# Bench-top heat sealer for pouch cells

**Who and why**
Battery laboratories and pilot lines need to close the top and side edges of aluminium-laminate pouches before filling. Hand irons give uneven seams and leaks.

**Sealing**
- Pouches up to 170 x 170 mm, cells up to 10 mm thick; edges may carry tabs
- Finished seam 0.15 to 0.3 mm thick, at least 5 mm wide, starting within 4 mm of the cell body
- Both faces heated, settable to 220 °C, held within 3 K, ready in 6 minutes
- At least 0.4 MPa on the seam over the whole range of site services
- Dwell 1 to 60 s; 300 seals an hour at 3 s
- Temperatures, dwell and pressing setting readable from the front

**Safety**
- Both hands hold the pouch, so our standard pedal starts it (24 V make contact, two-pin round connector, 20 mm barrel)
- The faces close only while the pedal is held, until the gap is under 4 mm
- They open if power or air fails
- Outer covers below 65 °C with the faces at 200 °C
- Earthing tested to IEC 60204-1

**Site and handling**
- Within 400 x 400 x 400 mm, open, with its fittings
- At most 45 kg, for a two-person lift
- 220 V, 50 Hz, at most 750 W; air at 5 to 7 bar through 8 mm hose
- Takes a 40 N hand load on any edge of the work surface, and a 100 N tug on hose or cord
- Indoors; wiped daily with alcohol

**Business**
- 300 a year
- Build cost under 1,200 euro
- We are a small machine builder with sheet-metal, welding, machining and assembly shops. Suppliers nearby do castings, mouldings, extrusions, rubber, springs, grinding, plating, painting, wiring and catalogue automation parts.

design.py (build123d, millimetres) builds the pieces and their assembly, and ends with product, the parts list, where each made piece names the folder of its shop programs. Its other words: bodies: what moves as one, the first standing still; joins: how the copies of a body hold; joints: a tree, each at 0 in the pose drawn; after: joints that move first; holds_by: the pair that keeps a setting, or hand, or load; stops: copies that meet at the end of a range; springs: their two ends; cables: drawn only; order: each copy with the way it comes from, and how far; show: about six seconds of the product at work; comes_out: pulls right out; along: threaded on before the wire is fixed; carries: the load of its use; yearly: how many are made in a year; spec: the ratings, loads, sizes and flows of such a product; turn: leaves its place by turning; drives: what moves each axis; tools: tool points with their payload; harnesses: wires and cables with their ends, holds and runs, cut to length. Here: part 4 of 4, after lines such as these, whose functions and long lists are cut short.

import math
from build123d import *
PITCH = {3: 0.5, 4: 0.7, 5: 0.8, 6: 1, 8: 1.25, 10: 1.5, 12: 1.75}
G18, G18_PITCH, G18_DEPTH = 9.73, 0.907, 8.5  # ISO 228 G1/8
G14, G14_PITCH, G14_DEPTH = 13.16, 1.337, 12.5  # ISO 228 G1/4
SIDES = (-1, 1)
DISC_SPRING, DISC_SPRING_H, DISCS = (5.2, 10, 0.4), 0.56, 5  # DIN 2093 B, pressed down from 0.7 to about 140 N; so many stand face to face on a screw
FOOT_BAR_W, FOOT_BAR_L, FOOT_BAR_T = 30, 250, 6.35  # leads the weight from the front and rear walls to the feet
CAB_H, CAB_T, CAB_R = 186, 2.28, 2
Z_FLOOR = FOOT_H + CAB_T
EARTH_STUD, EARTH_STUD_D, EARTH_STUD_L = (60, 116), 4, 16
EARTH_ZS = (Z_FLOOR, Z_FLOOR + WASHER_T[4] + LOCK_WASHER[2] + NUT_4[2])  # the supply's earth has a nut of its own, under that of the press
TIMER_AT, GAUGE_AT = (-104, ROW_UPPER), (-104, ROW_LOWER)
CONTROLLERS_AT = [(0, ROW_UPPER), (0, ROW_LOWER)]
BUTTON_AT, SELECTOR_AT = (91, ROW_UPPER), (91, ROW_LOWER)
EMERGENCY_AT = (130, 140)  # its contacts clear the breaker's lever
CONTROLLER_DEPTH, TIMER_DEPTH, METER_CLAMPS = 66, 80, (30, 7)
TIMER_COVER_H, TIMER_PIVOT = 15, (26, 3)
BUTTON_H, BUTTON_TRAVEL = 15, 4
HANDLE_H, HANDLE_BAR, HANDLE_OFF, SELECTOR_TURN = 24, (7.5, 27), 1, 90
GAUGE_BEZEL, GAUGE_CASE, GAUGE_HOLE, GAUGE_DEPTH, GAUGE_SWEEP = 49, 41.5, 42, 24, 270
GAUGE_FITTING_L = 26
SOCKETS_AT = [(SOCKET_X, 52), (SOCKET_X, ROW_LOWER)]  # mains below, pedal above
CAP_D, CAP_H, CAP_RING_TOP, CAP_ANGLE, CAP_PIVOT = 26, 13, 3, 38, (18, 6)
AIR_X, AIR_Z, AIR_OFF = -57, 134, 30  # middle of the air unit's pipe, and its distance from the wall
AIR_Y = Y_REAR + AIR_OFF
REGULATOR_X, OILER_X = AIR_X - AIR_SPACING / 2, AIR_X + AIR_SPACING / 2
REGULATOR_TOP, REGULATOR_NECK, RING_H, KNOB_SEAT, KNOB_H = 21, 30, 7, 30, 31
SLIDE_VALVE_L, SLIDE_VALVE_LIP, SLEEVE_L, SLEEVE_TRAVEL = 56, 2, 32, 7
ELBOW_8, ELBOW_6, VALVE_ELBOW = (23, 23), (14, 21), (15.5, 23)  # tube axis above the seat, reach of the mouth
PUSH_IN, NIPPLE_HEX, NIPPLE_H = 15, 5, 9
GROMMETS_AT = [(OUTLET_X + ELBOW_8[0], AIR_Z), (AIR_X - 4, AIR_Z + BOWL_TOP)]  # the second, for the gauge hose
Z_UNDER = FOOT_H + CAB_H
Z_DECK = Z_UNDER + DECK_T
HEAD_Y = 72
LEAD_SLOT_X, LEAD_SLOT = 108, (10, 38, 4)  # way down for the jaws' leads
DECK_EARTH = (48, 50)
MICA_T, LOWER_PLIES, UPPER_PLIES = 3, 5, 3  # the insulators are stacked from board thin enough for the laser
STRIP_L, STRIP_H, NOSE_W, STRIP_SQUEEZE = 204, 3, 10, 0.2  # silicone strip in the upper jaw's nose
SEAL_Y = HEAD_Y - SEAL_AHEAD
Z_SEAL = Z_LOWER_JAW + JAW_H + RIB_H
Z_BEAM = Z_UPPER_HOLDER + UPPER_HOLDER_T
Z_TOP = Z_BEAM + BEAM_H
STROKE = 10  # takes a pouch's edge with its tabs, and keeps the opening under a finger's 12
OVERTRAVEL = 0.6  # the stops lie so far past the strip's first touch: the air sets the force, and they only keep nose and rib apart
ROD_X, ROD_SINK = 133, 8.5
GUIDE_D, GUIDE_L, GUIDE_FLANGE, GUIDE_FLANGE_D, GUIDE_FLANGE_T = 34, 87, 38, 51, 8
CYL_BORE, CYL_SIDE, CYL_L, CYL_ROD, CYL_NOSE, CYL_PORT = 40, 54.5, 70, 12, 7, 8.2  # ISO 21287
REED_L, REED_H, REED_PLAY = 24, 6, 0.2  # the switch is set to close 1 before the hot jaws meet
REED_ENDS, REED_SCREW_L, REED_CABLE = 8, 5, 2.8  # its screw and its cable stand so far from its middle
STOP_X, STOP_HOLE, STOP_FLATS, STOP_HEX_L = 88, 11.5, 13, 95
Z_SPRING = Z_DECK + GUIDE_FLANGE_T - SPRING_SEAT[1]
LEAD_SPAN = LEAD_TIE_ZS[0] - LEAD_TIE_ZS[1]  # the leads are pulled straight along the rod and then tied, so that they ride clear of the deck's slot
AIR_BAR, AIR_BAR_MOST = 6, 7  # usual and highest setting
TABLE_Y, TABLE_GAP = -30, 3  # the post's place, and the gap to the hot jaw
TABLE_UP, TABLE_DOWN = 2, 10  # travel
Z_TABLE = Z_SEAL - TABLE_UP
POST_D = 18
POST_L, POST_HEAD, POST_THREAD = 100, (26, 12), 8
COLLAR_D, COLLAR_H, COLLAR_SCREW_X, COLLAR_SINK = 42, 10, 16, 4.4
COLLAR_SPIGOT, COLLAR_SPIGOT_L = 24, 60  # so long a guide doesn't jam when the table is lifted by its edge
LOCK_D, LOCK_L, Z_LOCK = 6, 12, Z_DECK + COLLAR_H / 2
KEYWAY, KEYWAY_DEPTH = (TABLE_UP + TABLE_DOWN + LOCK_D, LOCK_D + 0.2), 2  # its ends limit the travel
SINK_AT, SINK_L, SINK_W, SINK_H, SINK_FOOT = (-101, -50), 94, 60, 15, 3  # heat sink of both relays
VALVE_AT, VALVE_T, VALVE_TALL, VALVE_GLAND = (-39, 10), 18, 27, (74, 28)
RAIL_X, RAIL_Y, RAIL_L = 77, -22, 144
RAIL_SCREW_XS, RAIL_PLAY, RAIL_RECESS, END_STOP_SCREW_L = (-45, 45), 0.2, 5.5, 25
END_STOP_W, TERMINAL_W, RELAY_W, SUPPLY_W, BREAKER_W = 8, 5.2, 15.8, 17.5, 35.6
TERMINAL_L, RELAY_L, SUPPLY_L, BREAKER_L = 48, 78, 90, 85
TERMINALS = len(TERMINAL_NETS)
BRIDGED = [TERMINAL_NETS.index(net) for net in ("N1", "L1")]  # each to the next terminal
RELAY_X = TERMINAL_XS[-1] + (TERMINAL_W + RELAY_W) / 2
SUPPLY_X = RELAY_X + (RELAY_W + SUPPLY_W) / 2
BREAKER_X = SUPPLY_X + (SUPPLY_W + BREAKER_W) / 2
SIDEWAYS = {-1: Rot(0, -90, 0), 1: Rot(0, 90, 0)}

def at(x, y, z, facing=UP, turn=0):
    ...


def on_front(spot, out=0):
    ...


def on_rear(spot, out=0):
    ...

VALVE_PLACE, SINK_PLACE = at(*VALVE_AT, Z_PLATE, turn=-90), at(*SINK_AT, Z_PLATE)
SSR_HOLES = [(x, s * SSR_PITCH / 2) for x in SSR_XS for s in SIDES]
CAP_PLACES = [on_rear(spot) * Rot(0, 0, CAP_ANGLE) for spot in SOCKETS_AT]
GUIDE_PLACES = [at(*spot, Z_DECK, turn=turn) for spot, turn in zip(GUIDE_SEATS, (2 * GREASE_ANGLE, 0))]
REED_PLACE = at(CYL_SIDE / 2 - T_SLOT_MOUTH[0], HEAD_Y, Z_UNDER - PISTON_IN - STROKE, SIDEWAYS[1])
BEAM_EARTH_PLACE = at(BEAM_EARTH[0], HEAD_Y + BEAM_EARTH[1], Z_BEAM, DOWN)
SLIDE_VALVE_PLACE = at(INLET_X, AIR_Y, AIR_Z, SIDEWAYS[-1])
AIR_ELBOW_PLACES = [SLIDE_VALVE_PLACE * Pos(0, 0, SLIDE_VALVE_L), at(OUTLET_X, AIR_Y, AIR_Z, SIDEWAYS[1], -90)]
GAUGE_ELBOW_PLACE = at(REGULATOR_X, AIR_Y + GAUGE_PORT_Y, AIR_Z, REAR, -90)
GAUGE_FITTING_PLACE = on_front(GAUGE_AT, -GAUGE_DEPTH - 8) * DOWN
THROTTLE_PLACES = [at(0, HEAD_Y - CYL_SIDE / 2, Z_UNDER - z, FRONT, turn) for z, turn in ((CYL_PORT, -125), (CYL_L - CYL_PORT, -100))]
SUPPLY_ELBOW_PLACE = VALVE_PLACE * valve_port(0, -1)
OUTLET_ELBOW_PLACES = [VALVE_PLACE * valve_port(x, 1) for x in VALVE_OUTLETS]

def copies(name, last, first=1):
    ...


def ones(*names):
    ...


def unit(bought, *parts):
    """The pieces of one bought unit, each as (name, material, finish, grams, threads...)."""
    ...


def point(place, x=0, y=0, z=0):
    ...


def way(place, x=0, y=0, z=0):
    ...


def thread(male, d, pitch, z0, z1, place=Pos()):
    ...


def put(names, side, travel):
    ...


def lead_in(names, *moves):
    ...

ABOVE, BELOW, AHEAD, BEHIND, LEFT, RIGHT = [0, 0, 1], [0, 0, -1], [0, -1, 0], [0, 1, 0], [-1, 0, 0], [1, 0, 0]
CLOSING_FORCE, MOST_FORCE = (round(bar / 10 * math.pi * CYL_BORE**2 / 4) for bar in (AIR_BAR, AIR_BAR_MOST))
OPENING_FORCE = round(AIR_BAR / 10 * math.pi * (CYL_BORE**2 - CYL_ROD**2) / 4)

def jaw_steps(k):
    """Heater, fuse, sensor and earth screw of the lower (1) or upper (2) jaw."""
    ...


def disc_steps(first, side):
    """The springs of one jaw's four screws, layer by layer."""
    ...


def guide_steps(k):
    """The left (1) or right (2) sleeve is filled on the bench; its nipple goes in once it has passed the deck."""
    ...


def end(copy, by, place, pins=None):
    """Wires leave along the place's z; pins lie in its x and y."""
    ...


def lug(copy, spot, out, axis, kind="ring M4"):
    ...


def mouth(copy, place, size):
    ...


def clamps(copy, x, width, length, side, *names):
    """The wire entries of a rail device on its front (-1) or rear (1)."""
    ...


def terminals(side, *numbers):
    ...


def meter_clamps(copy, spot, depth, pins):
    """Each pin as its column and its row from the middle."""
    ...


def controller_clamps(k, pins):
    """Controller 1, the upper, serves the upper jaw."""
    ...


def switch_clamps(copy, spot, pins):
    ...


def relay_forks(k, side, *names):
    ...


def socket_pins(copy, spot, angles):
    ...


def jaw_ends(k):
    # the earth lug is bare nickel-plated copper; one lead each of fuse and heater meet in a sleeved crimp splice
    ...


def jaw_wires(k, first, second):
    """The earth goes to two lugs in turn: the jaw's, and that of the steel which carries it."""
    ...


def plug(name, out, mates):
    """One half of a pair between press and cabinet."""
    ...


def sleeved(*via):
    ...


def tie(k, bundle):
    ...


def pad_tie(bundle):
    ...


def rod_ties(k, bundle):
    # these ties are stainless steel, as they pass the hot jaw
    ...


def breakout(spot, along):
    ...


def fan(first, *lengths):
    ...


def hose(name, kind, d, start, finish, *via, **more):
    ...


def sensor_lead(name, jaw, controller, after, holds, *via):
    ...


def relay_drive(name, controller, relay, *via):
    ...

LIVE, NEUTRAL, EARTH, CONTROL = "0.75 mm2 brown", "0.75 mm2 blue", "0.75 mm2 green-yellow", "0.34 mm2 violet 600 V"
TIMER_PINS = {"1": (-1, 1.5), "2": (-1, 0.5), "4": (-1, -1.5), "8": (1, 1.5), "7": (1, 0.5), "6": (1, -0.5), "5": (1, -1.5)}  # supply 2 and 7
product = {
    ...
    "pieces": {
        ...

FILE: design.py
        **unit("hand slide valve 3/2, G1/4, 10 bar",
               ("Slide valve stem", "brass", "nickel", 70, thread(True, G14, G14_PITCH, 0, -8), thread(False, G14, G14_PITCH, SLIDE_VALVE_L, SLIDE_VALVE_L - G14_DEPTH)),
               ("Slide valve sleeve", "aluminium", "#707070 paint", 25)),
        **unit("panel pressure gauge 40, 0 to 10 bar, G1/8 back entry, with stirrup",
               ("Gauge case", "steel", "chrome", 70, thread(True, G18, G18_PITCH, -GAUGE_DEPTH - 8, -GAUGE_DEPTH - 16)),
               ("Gauge dial", "aluminium", "#d0d0d0 paint", 2), ("Gauge pointer", "aluminium", "black paint", 0.15),
               ("Gauge window", "pc", "clear", 1.5), ("Gauge clamp", "steel", "zinc steel", 22)),
        **unit("push-in fitting G1/8 female, 6 mm tube, straight, 10 bar", ("Gauge fitting", "brass", "nickel", 15, thread(False, G18, G18_PITCH, 0, G18_DEPTH))),
        **unit("panel temperature controller 48 x 48, 220 V 5 W, plug-in type K input, 12 V output for SSR, alarm relay 3 A",
               ("Controller case", "abs", "#b4b4b4 plastic", 110), ("Controller display", "acrylic", "#383838 plastic", 2), ("Controller keys", "pc", "#505050 plastic", 1)),
        **unit("panel mounting clip for 48 x 48 instruments", ("Panel clip", "abs", "grey plastic", 6)),
        **unit("digital panel timer 48 x 48, on-delay 0 to 99.99 s, 2 delayed changeovers, 24 V DC 3 W, with cover",
               ("Timer case", "abs", "#989898 plastic", 150), ("Timer display", "acrylic", "#282828 plastic", 1),
               ("Timer switches", "abs", "#c4c4c4 plastic", 5), ("Timer wheels", "pom", "#303030 plastic", 1), ("Timer cover", "pc", "clear", 6)),
        **unit("industrial push button 22 mm, latching, raised, 1 NO 10 A, lit 230 V",
               ("Button head", "zinc", "chrome", 25, thread(True, 22, 1.5, -2, -16)), ("Button lens", "pc", "#3c3c3c plastic", 2.5),
               ("Button nut", "pa66", "grey plastic", 3, thread(False, 22, 1.5, -CAB_T, -CAB_T - 5)), ("Button contacts", "pa66", "grey plastic", 30)),
        **unit("emergency stop button 22 mm, 40 mm mushroom head, latching, turn to release, 1 NC positive opening",
               ("Emergency head", "zinc", "chrome", 25, thread(True, 22, 1.5, -2, -16)), ("Emergency knob", "pa6", "red plastic", 15),
               ("Emergency nut", "pa66", "grey plastic", 3, thread(False, 22, 1.5, -CAB_T, -CAB_T - 5)), ("Emergency contacts", "pa66", "grey plastic", 20)),
        **unit("panel selector switch 22 mm, 2 positions, maintained, 1 NO, metal bezel",
               ("Selector head", "zinc", "chrome", 25, thread(True, 22, 1.5, -2, -16)), ("Selector handle", "pa6", "black plastic", 8),
               ("Selector index", "pa6", "white plastic", 0.2), ("Selector nut", "pa6", "grey plastic", 3, thread(False, 22, 1.5, -CAB_T, -CAB_T - 5)),
               ("Selector contacts", "pa6", "grey plastic", 20)),
        **unit("circular mains inlet 20 mm, round flange, 3 pins, 250 V 10 A",
               ("Mains socket shell", "zinc", "nickel", 20), ("Mains socket insert", "phenolic", "black plastic", 5)),
        **unit("circular connector 20 mm, round flange, 2 pins, 250 V 10 A",
               ("Pedal socket shell", "zinc", "nickel", 20), ("Pedal socket insert", "phenolic", "black plastic", 4)),
        **unit("sprung dust cap for 20 mm flange sockets",
               ("Cap ring", "pa6", "black plastic", 1), ("Socket cap", "pa6", "black plastic", 4), ("Cap pin", "stainless steel", "stainless steel", 0.3)),
        **unit("cartridge heater 10 x 200, 220 V 300 W", ("Heater", "stainless steel 304", "stainless steel", 66), ("Heater end plug", "ceramic", "white ceramic", 1.4)),
        **unit("thermocouple type K, 3 x 25, M6, 400 C", ("Thermocouple", "stainless steel", "stainless steel", 6, thread(True, 6, PITCH[6], 0, -7))),
        **unit("ceramic thermal fuse 4 x 20, 300 C, 250 V 10 A", ("Thermal fuse", "ceramic", "white ceramic", 1)),
        **unit("solid state relay 10 A 380 V AC, zero crossing, control 3 to 32 V DC", ("Solid state relay", "plastic, potted", "black plastic", 103)),
        **unit("finned heat sink 94 x 60 x 15 with feet, for two relays, 5 K/W",
               ("Heat sink", "aluminium", "aluminium", 132, *[thread(False, 4, PITCH[4], SINK_H, SINK_H - 6, Pos(x, y)) for x, y in SSR_HOLES])),

        **unit("screw-down saddle for cable ties to 4.8 wide, M3", ("Saddle", "pa66", "white plastic", 0.8)),
        **unit("self-adhesive cable tie mount 19 x 19", ("Tie pad", "pa66", "white plastic", 0.8)),
        **unit("DIN rail 35 x 7.5 x 144", ("Rail", "steel", "zinc steel", 48)),
        **unit("feed-through rail terminal 5.2 wide, 2.5 mm2 24 A", ("Terminal", "PA6-GF30 V0", "light grey plastic", 7.3)),
        **unit("plug-in bridge for rail terminals, 2 poles at 5.2, 24 A", ("Terminal bridge", "copper, insulated", "red plastic", 1.5)),
        **unit("end plate 2.2 for rail terminals", ("Terminal end plate", "PA6-GF30 V0", "light grey plastic", 2.5)),
        **unit("rail end stop 8 mm", ("End stop", "PA6-GF30 V0", "dark grey plastic", 8, thread(False, 3, PITCH[3], RAIL_RECESS, 24))),
        **unit("relay 24 V DC, 2 changeover 8 A, on rail socket with diode", ("Holding relay", "PA6-GF30 V0", "blue plastic", 60)),
        **unit("rail power supply 24 V 0.63 A 15 W", ("Power supply", "PC V0", "dark grey plastic", 78)),
        **unit("circuit breaker 2-pole C6 400 V", ("Breaker", "PA6-GF30 V0", "light grey plastic", 200)),
    },
    "bodies": {
        "frame": ["Cabinet-1"],
        "head": [*ones("Crossbeam", "Cylinder rod", "Rod stud", "Yoke", "Yoke washer", "Yoke nut", "Upper holder", "Upper jaw", "Soft strip",
                       "Front guard", "Rear guard", "Name plate", "Beam earth screw"), "Earth lock washer-4",
                 *[c for name in ("Guide rod", "Yoke screw", "Beam screw", "Jack screw", "Lead rod", "Lead rod nut", "Upper dowel", "Strip washer", "Strip screw")
                   for c in copies(name, 2)], *copies("Upper insulator", 2 * UPPER_PLIES),
                 *copies("Pull washer", 5), *copies("Pull screw", 5), *copies("Upper jaw screw", 4), *copies("Jaw disc spring", 8 * DISCS, 4 * DISCS + 1),
                 *copies("Front guard screw", 3), *copies("Rear guard screw", 3),
                 *[f"{name}-2" for name in ("Heater", "Heater end plug", "Heater screw", "Thermal fuse", "Fuse keeper", "Keeper washer", "Keeper screw",
                                            "Thermocouple", "Jaw earth washer", "Jaw earth screw")]],
        "table": ["Table-1", "Table post-1", *copies("Table screw", 2)],
        "table lock": ["Table lock screw-1"],
        "button": ["Button lens-1"],
        "emergency knob": ["Emergency knob-1"],
        "selector": ones("Selector handle", "Selector index"),
        "timer cover": ["Timer cover-1"],
        "pointer": ["Gauge pointer-1"],
        "knob": ["Regulator knob-1"],
        "sleeve": ["Slide valve sleeve-1"],
        "mains cap": ["Socket cap-1"],
        "pedal cap": ["Socket cap-2"],
    },
    # Medium thread locker goes on the rod stud, the stop studs, the jack screws, and the screws of yoke, beam, guards, feet and sockets
    "joins": [
        *[[c, "Cabinet-1", "press"] for c in (*copies("Cover nut", 8), *copies("Deck nut", 6), *copies("Standoff", 4), "Earth stud-1")],
        *[[c, "Cabinet-1", "weld"] for c in (*copies("Foot bar", 2), "Backing plate-1")],  # stitched fillets, on the bars right up to the walls, before the powder coat
        ["Tie pad-1", "Cabinet-1", "glue"],
        *[[f"{side} dowel-{k}", f"{side} holder-1", "press"] for side in ("Lower", "Upper") for k in (1, 2)],
        *[[f"Bush circlip-{k}", f"Guide sleeve-{k}", "snap"] for k in (1, 2)],
        *[[c, "Cabinet-1", "snap"] for c in copies("Grommet", 2)],
        ["Soft strip-1", "Upper jaw-1", "snap"],
        *[[clip, case, "clamp"] for clip, case in zip(copies("Panel clip", 3), [*copies("Controller case", 2), "Timer case-1"])],
        *[[f"Terminal bridge-{n}", f"Terminal-{k + pole}", "press"] for n, k in enumerate(BRIDGED, 1) for pole in (1, 2)],  # spring contacts
        *[[f"{size} elbow-{k}", f"{size} elbow nipple-{k}", "press"] for size, count in (("Large", 2), ("Small", 3)) for k in range(1, count + 1)],
        *[[f"Controller {part}-{k}", f"Controller case-{k}", "glue"] for part in ("display", "keys") for k in (1, 2)],
        [*ones("Timer display", "Timer case"), "glue"], [*ones("Timer switches", "Timer case"), "press"], [*ones("Selector index", "Selector handle"), "press"],
        *[[f"{name} contacts-1", f"{name} head-1", "snap"] for name in ("Button", "Selector", "Emergency")],
        *[[f"Cap pin-{k}", f"Cap ring-{k}", "press"] for k in (1, 2)],
    ],
    "joints": [
        {"name": "head", "type": "slide", "on": "frame", "moves": "head", "at": [ROD_X, HEAD_Y, Z_UNDER], "axis": ABOVE, "range": [-OVERTRAVEL, STROKE]},
        {"name": "table lock", "type": "screw", "on": "frame", "moves": "table lock", "at": [0, TABLE_Y - COLLAR_SCREW_X, Z_LOCK], "axis": AHEAD,
         "pitch": PITCH[6], "range": [0, 360 * (COLLAR_D / 2 - POST_D / 2 + KEYWAY_DEPTH) / PITCH[6]], "comes_out": True},
        {"name": "table", "type": "slide", "on": "frame", "moves": "table", "at": [0, TABLE_Y, Z_DECK], "axis": ABOVE, "range": [-TABLE_DOWN, TABLE_UP],
         "after": {"table lock": 180}, "holds_by": ones("Table lock screw", "Table post")},
        {"name": "power", "type": "slide", "on": "frame", "moves": "button", "at": point(on_front(BUTTON_AT, 6)), "axis": BEHIND, "range": [0, BUTTON_TRAVEL],
         "holds_by": ones("Button lens", "Button head")},
        {"name": "emergency stop", "type": "slide", "on": "frame", "moves": "emergency knob", "at": point(on_front(EMERGENCY_AT, 6)), "axis": BEHIND, "range": [0, BUTTON_TRAVEL],
         "holds_by": ones("Emergency knob", "Emergency head")},
        {"name": "mode", "type": "hinge", "on": "frame", "moves": "selector", "at": point(on_front(SELECTOR_AT, 5)), "axis": BEHIND, "range": [0, SELECTOR_TURN],
         "holds_by": ones("Selector handle", "Selector head")},
        {"name": "timer cover", "type": "hinge", "on": "frame", "moves": "timer cover", "at": point(on_front(TIMER_AT), 0, *TIMER_PIVOT), "axis": LEFT,
         "range": [0, 100], "holds_by": "hand"},
        {"name": "gauge", "type": "hinge", "on": "frame", "moves": "pointer", "at": point(on_front(GAUGE_AT, -2.5)), "axis": BEHIND, "range": [0, GAUGE_SWEEP],
         "holds_by": "load"},
        {"name": "regulator", "type": "hinge", "on": "frame", "moves": "knob", "at": [REGULATOR_X, AIR_Y, AIR_Z + KNOB_SEAT], "axis": ABOVE,
         "holds_by": ones("Regulator knob", "Air unit body")},  # it is pulled up to turn, and ends after several turns
        {"name": "air", "type": "slide", "on": "frame", "moves": "sleeve", "at": point(SLIDE_VALVE_PLACE, z=SLEEVE_L), "axis": LEFT, "range": [0, SLEEVE_TRAVEL],
         "holds_by": ones("Slide valve sleeve", "Slide valve stem")},
        # A cap keeps no setting: the spring in its hinge shuts it
        *[{"name": name, "type": "hinge", "on": "frame", "moves": name, "at": point(place, CAP_PIVOT[0], 0, CAP_PIVOT[1]), "axis": way(place, y=1), "range": [0, 110],
           "holds_by": [f"Socket cap-{k}", f"Cap ring-{k}"]} for k, name, place in zip((1, 2), ("mains cap", "pedal cap"), CAP_PLACES)],
    ],
    "stops": [
        {"joint": "head", "at": -OVERTRAVEL, "between": ["Yoke-1", "Stop nut-1"]},
        {"joint": "head", "at": STROKE, "between": ones("Cylinder rod", "Cylinder body")},
        {"joint": "table", "at": -TABLE_DOWN, "between": ones("Table post", "Table lock screw")},
        {"joint": "table", "at": TABLE_UP, "between": ones("Table post", "Table lock screw")},
    ],
    "springs": [{"copy": f"Balance spring-{k}", "from": ["frame", [s * ROD_X, HEAD_Y, Z_SPRING]], "to": ["head", [s * ROD_X, HEAD_Y, Z_BEAM]]}
                for k, s in enumerate(SIDES, 1)],
    # Rated is the lift at 6 bar, peak the closing force at 7. Without power the jaws open; without air the springs keep them open.
    "drives": [{"joint": "head", "by": ones("Cylinder body", "Cylinder rod"), "rated": OPENING_FORCE, "peak": MOST_FORCE, "speed": 50, "brake": False}],
    "tools": [{"on": "Upper jaw-1", "at": [0, SEAL_Y, Z_SEAL], "payload_kg": 0}, {"on": "Table-1", "at": [0, TABLE_Y, Z_TABLE], "payload_kg": 2}],
    "carries": [{"on": ["Table-1"], "newtons": 50}],
    # The mains cord and the pedal stand apart, and plug into the two sockets.
    # Mains, 220 V 2.8 A: lower socket, breaker, power button, terminals. They feed both controllers, the 24 V supply, and each
    # 300 W heater through its controller's alarm contact, its solid state relay and its thermal fuse.
    # Earth: socket, cabinet stud, and with each heater's leads to deck and lower jaw, and to beam and upper jaw.
    # Temperature: each jaw's thermocouple reports to its controller, whose 12 V output drives that jaw's relay. At 260 C, or
    # with a broken sensor, the alarm contact opens; the fuse is the last resort.
    # Control, 24 V 0.3 A: the pedal on the upper socket feeds the valve through the stop button and the timer's break contact 8-5, so the jaws close
    # only while it is held. At manual (left) that is all. At automatic (right) the reed switch, once the jaws are within 1 of
    # shut, starts timer and relay, and the relay takes the pedal's place through the timer's second break contact 1-4.
    # When the dwell is up both open; 8-6 keeps the timer run out until the pedal is let go. Turning to manual ends a dwell.
    # The press is wired on the bench, and joins the cabinet by five plugs.
    # Air, 5 to 7 bar: slide valve, filter-regulator with a line to the gauge, lubricator, 5/2 valve, throttles, cylinder.
    "harnesses": [
        {"name": "Feed", "after": "Plate screw-1",
         "ends": {"mains": socket_pins("Mains socket insert-1", SOCKETS_AT[0], {"L": 330, "N": 210}),
                  "pedal": socket_pins("Pedal socket insert-1", SOCKETS_AT[1], {"1": 90, "2": 270}),
                  "breaker": clamps("Breaker-1", BREAKER_X, BREAKER_W, BREAKER_L, 1, "1", "3"),
                  "supply": clamps("Power supply-1", SUPPLY_X, SUPPLY_W, SUPPLY_L, 1, "+", "-"),
                  "relay": clamps("Holding relay-1", RELAY_X, RELAY_W, RELAY_L, 1, "14", "24"), **terminals(1, 7, 8, 9, 10),
                  "reed": plug("reed", BELOW, "Reed lead.plug")},
         "holds": {"t4": tie(4, 6), "t5": tie(5, 8), "fan": breakout([52, 24, 54], AHEAD)},
         "runs": [["mains", 36, "t4", 65, "breaker"], ["pedal", 80, [130, 108, 75], [131, 109, 52], "t4", 75, "t5", 35, "fan"],
                  ["supply", 60, [86, 37, 55], [60, 37, 53], "fan"], ["relay", 39, [84, 34, 50], "t5"], ["reed", 66, [70, 36, 76], "fan"], *fan(7, 18, 19, 22, 25)],
         "wires": [["L IN", "mains.L", "breaker.1", LIVE, 2.8], ["N IN", "mains.N", "breaker.3", NEUTRAL, 2.8],
                   ["+24V", "supply.+", "X7.1", CONTROL, 0.3], ["0V", "supply.-", "X8.1", CONTROL, 0.3],
                   ["+24V", "X7.1", "pedal.1", CONTROL, 0.3], ["START", "pedal.2", "X9.1", CONTROL, 0.3], ["START", "relay.14", "X9.1", CONTROL, 0.3],
                   ["START", "relay.14", "reed.1", CONTROL, 0.15], ["SHUT", "reed.2", "X10.1", CONTROL, 0.15]]},
        {"name": "Earth", "after": "Plate screw-1",
         "ends": {"socket": socket_pins("Mains socket insert-1", SOCKETS_AT[0], {"PE": 90}), "stud": lug("Earth stud-1", [*EARTH_STUD, EARTH_ZS[0]], RIGHT, ABOVE)},
         "runs": [["socket", 75, [110, 108, 54], [95, 116, 35], "stud"]],
         "wires": [["PE", "socket.PE", "stud.1", EARTH]]},
        {"name": "Heater feed", "after": "Plate screw-1",
         "ends": {**terminals(1, 1, 2, 3, 4), "stud": lug("Earth stud-1", [*EARTH_STUD, EARTH_ZS[1]], LEFT, ABOVE),
                  "jaw1": plug("jaw 1", BELOW, "Lower heater.plug"), "jaw2": plug("jaw 2", BELOW, "Upper heater.plug")},
         "holds": {"t6": tie(6, 4.7), "fan": breakout([28, 22, 80], BELOW)},
         "runs": [["stud", 80, [34, 114, 38], [32, 95, 46], "t6", 65, [30, 34, 56], "fan"], ["jaw1", 72, "fan"], ["jaw2", 72, "fan"], *fan(1, 33, 32, 32, 33)],
         "wires": [w for k, live, neutral in ((1, "X1.1", "X2.1"), (2, "X4.1", "X3.1")) for w in (
             [f"H{k}", live, f"jaw{k}.1", LIVE, 1.4], ["N", neutral, f"jaw{k}.2", NEUTRAL, 1.4], ["PE", "stud.1", f"jaw{k}.3", EARTH])]},
        # Laid while the timer and the gauge are still out and the relays' screws are open; the selector's contacts are wired in the hand
        {"name": "Panel", "after": "Button contacts-1",
         "ends": {"breaker": clamps("Breaker-1", BREAKER_X, BREAKER_W, BREAKER_L, -1, "2", "4"),
                  "supply": clamps("Power supply-1", SUPPLY_X, SUPPLY_W, SUPPLY_L, -1, "L", "N"),
                  "relay": clamps("Holding relay-1", RELAY_X, RELAY_W, RELAY_L, -1, "11", "21", "A1", "A2"), **terminals(-1, *range(1, TERMINALS + 1)),
                  "button": switch_clamps("Button contacts-1", BUTTON_AT, {"13": (1, -1), "14": (1, 1), "X1": (-1, 1), "X2": (-1, -1)}),
                  "selector": switch_clamps("Selector contacts-1", SELECTOR_AT, {"13": (0, 1), "14": (0, -1)}),
                  "stop": {**switch_clamps("Emergency contacts-1", EMERGENCY_AT, {"11": (0, 1), "12": (0, -1)}), "after": "Emergency contacts-1"},
                  **{f"controller{k}": controller_clamps(k, {"L": (1, 2.5), "N": (1, 1.5), "AL1": (1, 0.5), "AL2": (1, -0.5)}) for k in (1, 2)},
                  "timer": {**meter_clamps("Timer case-1", TIMER_AT, TIMER_DEPTH, TIMER_PINS), "after": "Panel clip-3"},
                  **{f"ssr{k}": relay_forks(k, -1, "1", "2") for k in (1, 2)},
                  "valve": end("Valve coil-1", "lead", VALVE_PLACE * at(*VALVE_GLAND, VALVE_T / 2, SIDEWAYS[1]), {"1": (0, -1), "2": (0, 1)})},
         "holds": {"t1": tie(1, 9), "t2": tie(2, 9), "t3": tie(3, 7), "pad": pad_tie(7.5), "fan": breakout([44, -76, 52], BEHIND),
                   "riser": breakout([52, -62, 100], ABOVE), "riser top": breakout([52, -50, 145], ABOVE)},
         "runs": [["breaker", 65, "t3", 44, "fan", 41, "t2", 47, "t1"], ["supply", 53, "t3"], ["relay", 39, "fan"],
                  *fan(1, 38, 35, 31, 29, 27, 27, 28, 30, 33, 37),
                  ["fan", 75, [48, -92, 68], "riser", 49, "riser top", 60, "button"], ["riser top", 54, "controller1"],
                  ["riser", 46, "controller2"], ["riser", 55, "selector"], ["riser", 100, "stop"], ["t2", 50, "valve"],
                  ["t1", 115, "ssr1"], ["t1", 65, "ssr2"], ["t1", 116, [-49, -108, 60], "pad", 148, [-56, -100, 166], [-66, -30, 162], "timer"]],
         "wires": [["L FUSED", "breaker.2", "button.13", LIVE, 2.8], ["N", "breaker.4", "X3.1", NEUTRAL, 2.8], ["L", "button.14", "X6.1", LIVE, 2.8],
                   ["L", "X6.1", "supply.L", LIVE, 0.1], ["N", "X3.1", "supply.N", NEUTRAL, 0.1],
                   *[[net, a, b, size, 0.05] for net, size, chain in (("L", LIVE, ("X5.1", "controller2.L", "controller1.L", "button.X1")),
                                                                      ("N", NEUTRAL, ("X2.1", "controller2.N", "controller1.N", "button.X2")))
                     for a, b in zip(chain, chain[1:])],
                   ["L", "X5.1", "controller2.AL1", LIVE, 2.8], ["L", "controller2.AL1", "controller1.AL1", LIVE, 1.4],
                   ["LIMIT1", "controller2.AL2", "ssr1.1", LIVE, 1.4], ["LIMIT2", "controller1.AL2", "ssr2.1", LIVE, 1.4],
                   ["H1", "ssr1.2", "X1.1", LIVE, 1.4], ["H2", "ssr2.2", "X4.1", LIVE, 1.4],
                   ["START", "X9.1", "stop.11", CONTROL, 0.15], ["READY", "stop.12", "timer.8", CONTROL, 0.15], ["VALVE", "timer.5", "valve.1", CONTROL, 0.13], ["0V", "X8.1", "valve.2", CONTROL, 0.13],
                   ["SHUT", "X10.1", "selector.13", CONTROL, 0.15], ["RUN", "selector.14", "relay.A1", CONTROL, 0.15],
                   ["RUN", "relay.A1", "timer.7", CONTROL, 0.13], ["RUN", "timer.6", "selector.14", CONTROL, 0.15],
                   ["0V", "X8.1", "relay.A2", CONTROL, 0.15], ["0V", "relay.A2", "timer.2", CONTROL, 0.13],
                   ["+24V", "X7.1", "timer.1", CONTROL, 0.3], ["HOLD", "timer.4", "relay.11", CONTROL, 0.3]]},
        relay_drive("Lower drive", 2, 1, 150, [-45, -25, 82], [-105, 2, 75]),
        relay_drive("Upper drive", 1, 2, 140, [-30, -30, 130], [-70, -2, 85]),
        {"name": "Lower heater", "after": "Holder screw-2",
         "ends": {**jaw_ends(1), "deck": lug("Deck earth screw-1", [*DECK_EARTH, Z_UNDER], AHEAD, BELOW)},
         "holds": {"slot": breakout([LEAD_SLOT_X, HEAD_Y + 8, Z_DECK + 8], BELOW), "t10": tie(10, 4), "join": breakout([58, 28, 180], BELOW)},
         "runs": [sleeved("heater", 35, "slot"), sleeved("fuse", 27, "slot"), ["earth", 35, "slot"],
                  sleeved("slot", 105, [100, 86, 190], [74, 80, 194], "t10"), ["t10", 37, "join", 22, "plug"], ["deck", 33, "join"]],
         "wires": jaw_wires(1, "deck", "earth")},
        {"name": "Upper heater", "after": "Pull screw-1",
         "ends": {**jaw_ends(2), "beam": lug("Beam earth screw-1", point(BEAM_EARTH_PLACE), AHEAD, BELOW, "ring M4 bare")},
         "holds": {**rod_ties(2, 3.8), "t8": {**tie(8, 4), "after": "Beam screw-1"}},
         "runs": [sleeved("heater", 32, "rod top"), sleeved("fuse", 39, "rod top"), ["earth", 42, "rod top"], ["earth", 58, [116, 82, 296], [111, 64, 304], "beam"],
                  sleeved("rod top", LEAD_SPAN, "rod foot", 130, [110, 40, 150], [108, 14, 175], "t8"), ["t8", 55, "plug"]],
         "wires": jaw_wires(2, "earth", "beam")},
        sensor_lead("Lower sensor", 1, 2, "Holder screw-2", {"t9": tie(9, 2.4), "t11": tie(11, 2.4)},
                    130, [-115, 79, 240], [-109, 80, 215], [-100, 86, 190], [-74, 80, 194], "t9", 75, "t11", 135, [-44, -40, 160], [-27, -34, 112]),
        sensor_lead("Upper sensor", 2, 1, "Beam screw-1", {**rod_ties(1, 2.4), "t7": tie(7, 2.4)},
                    42, [-116, 65, 280], "rod top", LEAD_SPAN, "rod foot", 130, [-110, 40, 150], [-108, 14, 175], "t7", 120, [-38, 2, 186], [-20, -30, 176]),
        {"name": "Reed lead", "after": "Stop stud-2",
         "ends": {"switch": end("Reed switch-1", "lead", REED_PLACE * Pos(REED_ENDS, 0, REED_H)), "plug": plug("reed", ABOVE, "Feed.reed")},
         "holds": {"stud": {"tie": "Stop stud-2", "at": [STOP_X - (STOP_FLATS + REED_CABLE) / 2, HEAD_Y, 155], "along": BELOW}},
         "runs": [["switch", 65, [62, 72, 174], "stud", 59, "plug"]],
         "cables": [{"kind": "2x0.14 cable", "d": REED_CABLE, "from": "switch", "to": "plug", "cores": [["START", "1", "1", "brown", 0.15], ["SHUT", "2", "2", "blue", 0.15]]}]},
        hose("Supply hose", "black PU hose 8x5", 8, mouth("Large elbow-2", AIR_ELBOW_PLACES[1], ELBOW_8), mouth("Supply elbow-1", SUPPLY_ELBOW_PLACE, VALVE_ELBOW),
             240, point(on_rear(GROMMETS_AT[0], -5)), [-6, 102, 124], [-45, 75, 121], [-64, 30, 112], after="@press"),
        hose("Gauge hose", "clear PU hose 6x4", 6, mouth("Small elbow-1", GAUGE_ELBOW_PLACE, ELBOW_6), end("Gauge fitting-1", "fitting", GAUGE_FITTING_PLACE * Pos(0, 0, GAUGE_FITTING_L - PUSH_IN)),
             350, [-78, 192, 93], [-61, 174, 88], [-58, 152, 99], point(on_rear(GROMMETS_AT[1], -1)), [-66, 90, 121], [-72, 50, 122], [-100, -20, 98], after="@press"),
        hose("Closing hose", "black PU hose 6x4", 6, mouth("Small elbow-3", OUTLET_ELBOW_PLACES[1], ELBOW_6), mouth("Throttle-1", THROTTLE_PLACES[0], ELBOW_6), 160, after="@press"),
        hose("Opening hose", "black PU hose 6x4", 6, mouth("Small elbow-2", OUTLET_ELBOW_PLACES[0], ELBOW_6), mouth("Throttle-2", THROTTLE_PLACES[1], ELBOW_6), 100, after="@press"),
    ],
    "order": [
        {"put": ["Cabinet-1"]},
        {**lead_in(copies("Foot bar", 2), [0, 24, 0], [0, 0, CAB_H]), "turn": {"at": [0, -FOOT_BAR_L / 2, Z_FLOOR + FOOT_BAR_T], "axis": RIGHT, "angle": 38}},
        put(["Backing plate-1"], AHEAD, 40),
        lead_in(copies("Cover nut", 2), [5, 0, 0], [0, 40, 0]), lead_in(copies("Cover nut", 4, 3), [5, 0, 0], [0, -40, 0]),
        lead_in(copies("Cover nut", 6, 5), [-5, 0, 0], [0, 40, 0]), lead_in(copies("Cover nut", 8, 7), [-5, 0, 0], [0, -40, 0]),
        lead_in(copies("Deck nut", 3), [0, 0, -5], [0, 40, 0]), lead_in(copies("Deck nut", 6, 4), [0, 0, -5], [0, -40, 0]),
        put(["Tie pad-1"], BEHIND, 40),
        put([*copies("Standoff", 4), "Earth stud-1"], BELOW, 15),
        # Here, on deck, beam and jaws, the earth fastenings are tightened only once their lugs are under them
        *[lead_in([f"Earth {name}-{k}"], [0, 0, 15], [0, -40, 0]) for k in (1, 2) for name in ("washer", "lock washer", "nut")],
        put(copies("Foot", 4), BELOW, 10), put(copies("Foot screw", 4), BELOW, 30), put(copies("Grommet", 2), BEHIND, 10),
        *[put(ones(f"{name} socket shell", f"{name} socket insert"), BEHIND, 20) for name in ("Mains", "Pedal")],
        put(["Socket plate-1"], AHEAD, 20), put(copies("Cap ring", 2), BEHIND, 20), put(copies("Socket screw", 6), BEHIND, 20),
        put(copies("Socket cap", 2), BEHIND, 20), put(copies("Cap pin", 2), way(CAP_PLACES[0], y=1), 13),
        {"group": "electrics", "steps": [
            {"put": ["Mounting plate-1"]},
            put(["Rail-1", "Heat sink-1", *copies("Saddle", 6)], ABOVE, 10),
            put([*copies("Rail screw", 2), *copies("Sink screw", 2), *copies("Saddle screw", 6)], ABOVE, 25),
            put(copies("Solid state relay", 2), ABOVE, 10), put(copies("Relay screw", 4), ABOVE, 35),
            *[put([c], RIGHT, RAIL_L) for c in ("End stop-1", "Terminal end plate-1", *copies("Terminal", TERMINALS), *ones("Holding relay", "Power supply", "Breaker"), "End stop-2")],
            put(copies("End stop screw", 2), ABOVE, 40), put(copies("Terminal bridge", 2), ABOVE, 25),
            {"group": "valve", "steps": [
                {"put": ones("Valve body", "Valve coil")}, put(copies("Silencer", 2), LEFT, 10), put(["Supply elbow-1"], LEFT, 30),
                *[put([f"Small elbow nipple-{k}", f"Small elbow-{k}"], RIGHT, 10) for k in (2, 3)]]},
            put(["@valve"], ABOVE, 30), put(copies("Valve screw", 2), ABOVE, 30)]},
        put(["@electrics"], ABOVE, 200), put(copies("Plate screw", 4), ABOVE, 15),
        *[put([f"Controller {part}-{k}" for part in ("case", "display", "keys")], AHEAD, 75) for k in (1, 2)],
        put(copies("Panel clip", 2), BEHIND, CONTROLLER_DEPTH),
        put(ones("Emergency head", "Emergency knob"), AHEAD, 25),
        put(ones("Button head", "Button lens"), AHEAD, 25), put(ones("Selector head", "Selector handle", "Selector index"), AHEAD, 25),
        put(ones("Button nut", "Selector nut", "Emergency nut"), BEHIND, 20), put(["Button contacts-1"], BEHIND, 10), lead_in(["Selector contacts-1"], [0, 10, 0], [0, 0, 25], [45, 0, 0]),
        put(["Emergency contacts-1"], BEHIND, 10),
        put(ones("Gauge case", "Gauge dial", "Gauge pointer", "Gauge window"), AHEAD, 50), put(["Gauge clamp-1"], BEHIND, 45), put(["Gauge fitting-1"], BEHIND, 15),
        put(ones("Timer case", "Timer display", "Timer switches", "Timer wheels", "Timer cover"), AHEAD, 90), put(["Panel clip-3"], BEHIND, TIMER_DEPTH),
        {"group": "air unit", "steps": [
            {"put": ones("Air unit body", "Regulator ring", "Regulator knob", "Filter bowl", "Filter element", "Filter drain", "Oil bowl", "Oil tube", "Sight dome")},
            put(ones("Slide valve stem", "Slide valve sleeve"), LEFT, 15), put(["Large elbow nipple-1", "Large elbow-1"], LEFT, 15),
            put(["Large elbow nipple-2", "Large elbow-2"], RIGHT, 15), put(["Small elbow nipple-1", "Small elbow-1"], BEHIND, 15)]},
        put(["@air unit"], BEHIND, 30), lead_in(copies("Bracket screw", 2), [0, 13, 0], [0, 0, 40]),
        {"group": "press", "steps": [
            {"put": ["Deck-1"]},
            *guide_steps(1), *guide_steps(2), put(copies("Bush screw", 8), ABOVE, 20),
            put(["Earth lock washer-3"], BELOW, 10), put(["Deck earth screw-1"], BELOW, 15),
            put(copies("Saddle", 11, 7), BELOW, 10), put(copies("Saddle screw", 11, 7), BELOW, 15),
            {"group": "cylinder", "steps": [
                {"put": ones("Cylinder body", "Cylinder rod")}, put(copies("Throttle", 2), AHEAD, 15), put(["Rod stud-1"], BELOW, 20),
                put(["Reed switch-1"], BELOW, CYL_L), put(["Reed screw-1"], RIGHT, 10)]},
            put(["@cylinder"], BELOW, 20), put(copies("Cylinder washer", 4), BELOW, 10), put(copies("Cylinder screw", 4), BELOW, 90),
            put(copies("Stop stud", 2), BELOW, 20),
            {"group": "lower jaw", "steps": [
                {"put": ["Lower jaw-1"]}, *jaw_steps(1),
                {"group": "lower holder", "steps": [{"put": ["Lower holder-1"]}, put(copies("Lower dowel", 2), ABOVE, 20)]},
                *[put([c], BELOW, 10) for c in copies("Lower insulator", LOWER_PLIES)], put(["@lower holder"], BELOW, 25),
                *disc_steps(1, BELOW), put(copies("Lower jaw screw", 4), BELOW, 35)]},
            put(["@lower jaw"], ABOVE, 30), *[lead_in(copies("Holder screw", 6)[k::2], [0, 0, 20], [0, s * 60, 0]) for k, s in enumerate(SIDES)],
            {"group": "yoke", "steps": [{"put": ["Yoke-1"]}, put(copies("Guide rod", 2), ABOVE, 10), put(copies("Yoke screw", 2), BELOW, 45)]},
            put(["@yoke"], BELOW, 280), put(["Yoke washer-1"], BELOW, 20), put(["Yoke nut-1"], BELOW, 20),
            put(copies("Stop nut", 2), BELOW, 20), put(copies("Stop lock nut", 2), BELOW, 20), put(copies("Balance spring", 2), ABOVE, 95),
            {"group": "beam", "steps": [
                {"put": ["Upper jaw-1"]}, put(["Soft strip-1"], BELOW, 10),
                *[put([f"Strip {name}-{k}"], side, 10) for k, side in ((1, LEFT), (2, RIGHT)) for name in ("washer", "screw")], *jaw_steps(2),
                {"group": "upper holder", "steps": [{"put": ["Upper holder-1"]}, put(copies("Upper dowel", 2), BELOW, 20)]},
                *[put(copies("Upper insulator", 2 * k + 2, 2 * k + 1), ABOVE, 10) for k in range(UPPER_PLIES)], put(["@upper holder"], ABOVE, 20),
                *disc_steps(4 * DISCS + 1, ABOVE), put(copies("Upper jaw screw", 4), ABOVE, 30),
                {"group": "crossbeam", "steps": [{"put": ["Crossbeam-1"]}, put(copies("Lead rod nut", 2), BELOW, 10), put(copies("Lead rod", 2), BELOW, 15),
                                                 put(["Earth lock washer-4"], BELOW, 10), put(["Beam earth screw-1"], BELOW, 15)]},
                put(["@crossbeam"], ABOVE, 150), put(copies("Pull washer", 5), ABOVE, 15), put([*copies("Pull screw", 5), *copies("Jack screw", 2)], ABOVE, 40)]},
            put(["@beam"], ABOVE, 150), put(copies("Beam screw", 2), ABOVE, 45),
            put(["Table collar-1"], ABOVE, COLLAR_SPIGOT_L + 5), put(copies("Collar screw", 2), ABOVE, 25)]},
        put(["@press"], ABOVE, 180), put(copies("Deck screw", 6), ABOVE, 25),
        put(["Table post-1"], ABOVE, POST_L), put(["Table lock screw-1"], AHEAD, 20),
        lead_in(["Table-1"], [0, 0, 5], [0, -60, 0]), put(copies("Table screw", 2), ABOVE, 20),
        put(["Front guard-1"], ABOVE, 80), put(["Name plate-1"], AHEAD, 10), put(copies("Front guard screw", 3), AHEAD, 15),
        put(["Rear guard-1"], BEHIND, 10), put(copies("Rear guard screw", 3), BEHIND, 15),
        put(["Left guard-1"], LEFT, 55), put(["Right guard-1"], RIGHT, 55), put(copies("Guard foot screw", 4), ABOVE, 15),
        put(["Jaw guard-1"], BEHIND, 20), put(copies("Jaw guard screw", 2), ABOVE, 15),
        put(["Side cover-1"], LEFT, 10), put(copies("Cover screw", 4), LEFT, 15), put(["Side cover-2"], RIGHT, 10), put(copies("Cover screw", 8, 5), RIGHT, 15),
    ],
    "show": [
        {"move": {"power": BUTTON_TRAVEL}, "seconds": 0.3},
        {"move": {"regulator": 360, "head": STROKE, "gauge": GAUGE_SWEEP * AIR_BAR / 10}, "seconds": 0.8},
        {"move": {"table lock": 180}, "seconds": 0.3},
        {"move": {"table": -TABLE_DOWN, "timer cover": 100}, "seconds": 0.5},
        {"move": {"table": 0, "timer cover": 0}, "seconds": 0.5},
        {"move": {"table lock": 0, "mode": SELECTOR_TURN}, "seconds": 0.3},
        {"move": {"head": 0}, "seconds": 0.5},
        {"move": {"head": 0}, "seconds": 1.2},
        {"move": {"head": STROKE}, "seconds": 0.5},
        {"move": {"air": SLEEVE_TRAVEL, "mode": 0}, "seconds": 0.4},
        {"move": {"gauge": 0}, "seconds": 0.8},
    ],
    "spec": {
        "size": [None, None, Z_TOP],
        "grams": 40000,
        "volts": 220, "watts": 600, "hot": dict.fromkeys(copies("Heater", 2), 250),  # the jaws' top setting; the heaters' sheaths run a little hotter
        "work": [{"drive": "head", "by": "fluid", "out": "head", "travel": STROKE, "newtons": 600, "rated": CLOSING_FORCE}],
        # The two loads act together, and meet through beam, rods, yoke, cylinder and deck
        "loads": [{"on": "Lower jaw-1", "newtons": MOST_FORCE, "way": BELOW, "at": [0, SEAL_Y, Z_SEAL]},
                  {"on": "Upper jaw-1", "newtons": MOST_FORCE, "way": ABOVE, "at": [0, SEAL_Y, Z_SEAL + STRIP_H]}],
        "mates": [
            *[["Cabinet-1", "cutout 48", point(on_front(spot)), AHEAD] for spot in (TIMER_AT, *CONTROLLERS_AT)],
            *[["Cabinet-1", "22 hole", point(on_front(spot)), AHEAD] for spot in (BUTTON_AT, SELECTOR_AT, EMERGENCY_AT)],
            ["Guide rod-1", "rod LM16"],
            ["Guide sleeve-1", "bush seat LM16", point(GUIDE_PLACES[0], z=-GUIDE_L), BELOW],
            ["Slide valve stem-1", "G1/4 port", point(AIR_ELBOW_PLACES[0]), LEFT],
            ["Large elbow-1", "push-in 8", point(AIR_ELBOW_PLACES[0], ELBOW_8[1], 0, ELBOW_8[0]), ABOVE],
            ["Cylinder body-1", "G1/8 port", point(THROTTLE_PLACES[0]), AHEAD],
        ],
        "flows": [{"of": "air", "bar": AIR_BAR_MOST, "bore": 4, "in": point(AIR_ELBOW_PLACES[0], ELBOW_8[1] - 2, 0, ELBOW_8[0]),
                   "out": point(AIR_ELBOW_PLACES[1], ELBOW_8[1] - 2, 0, ELBOW_8[0])}],
    },
}
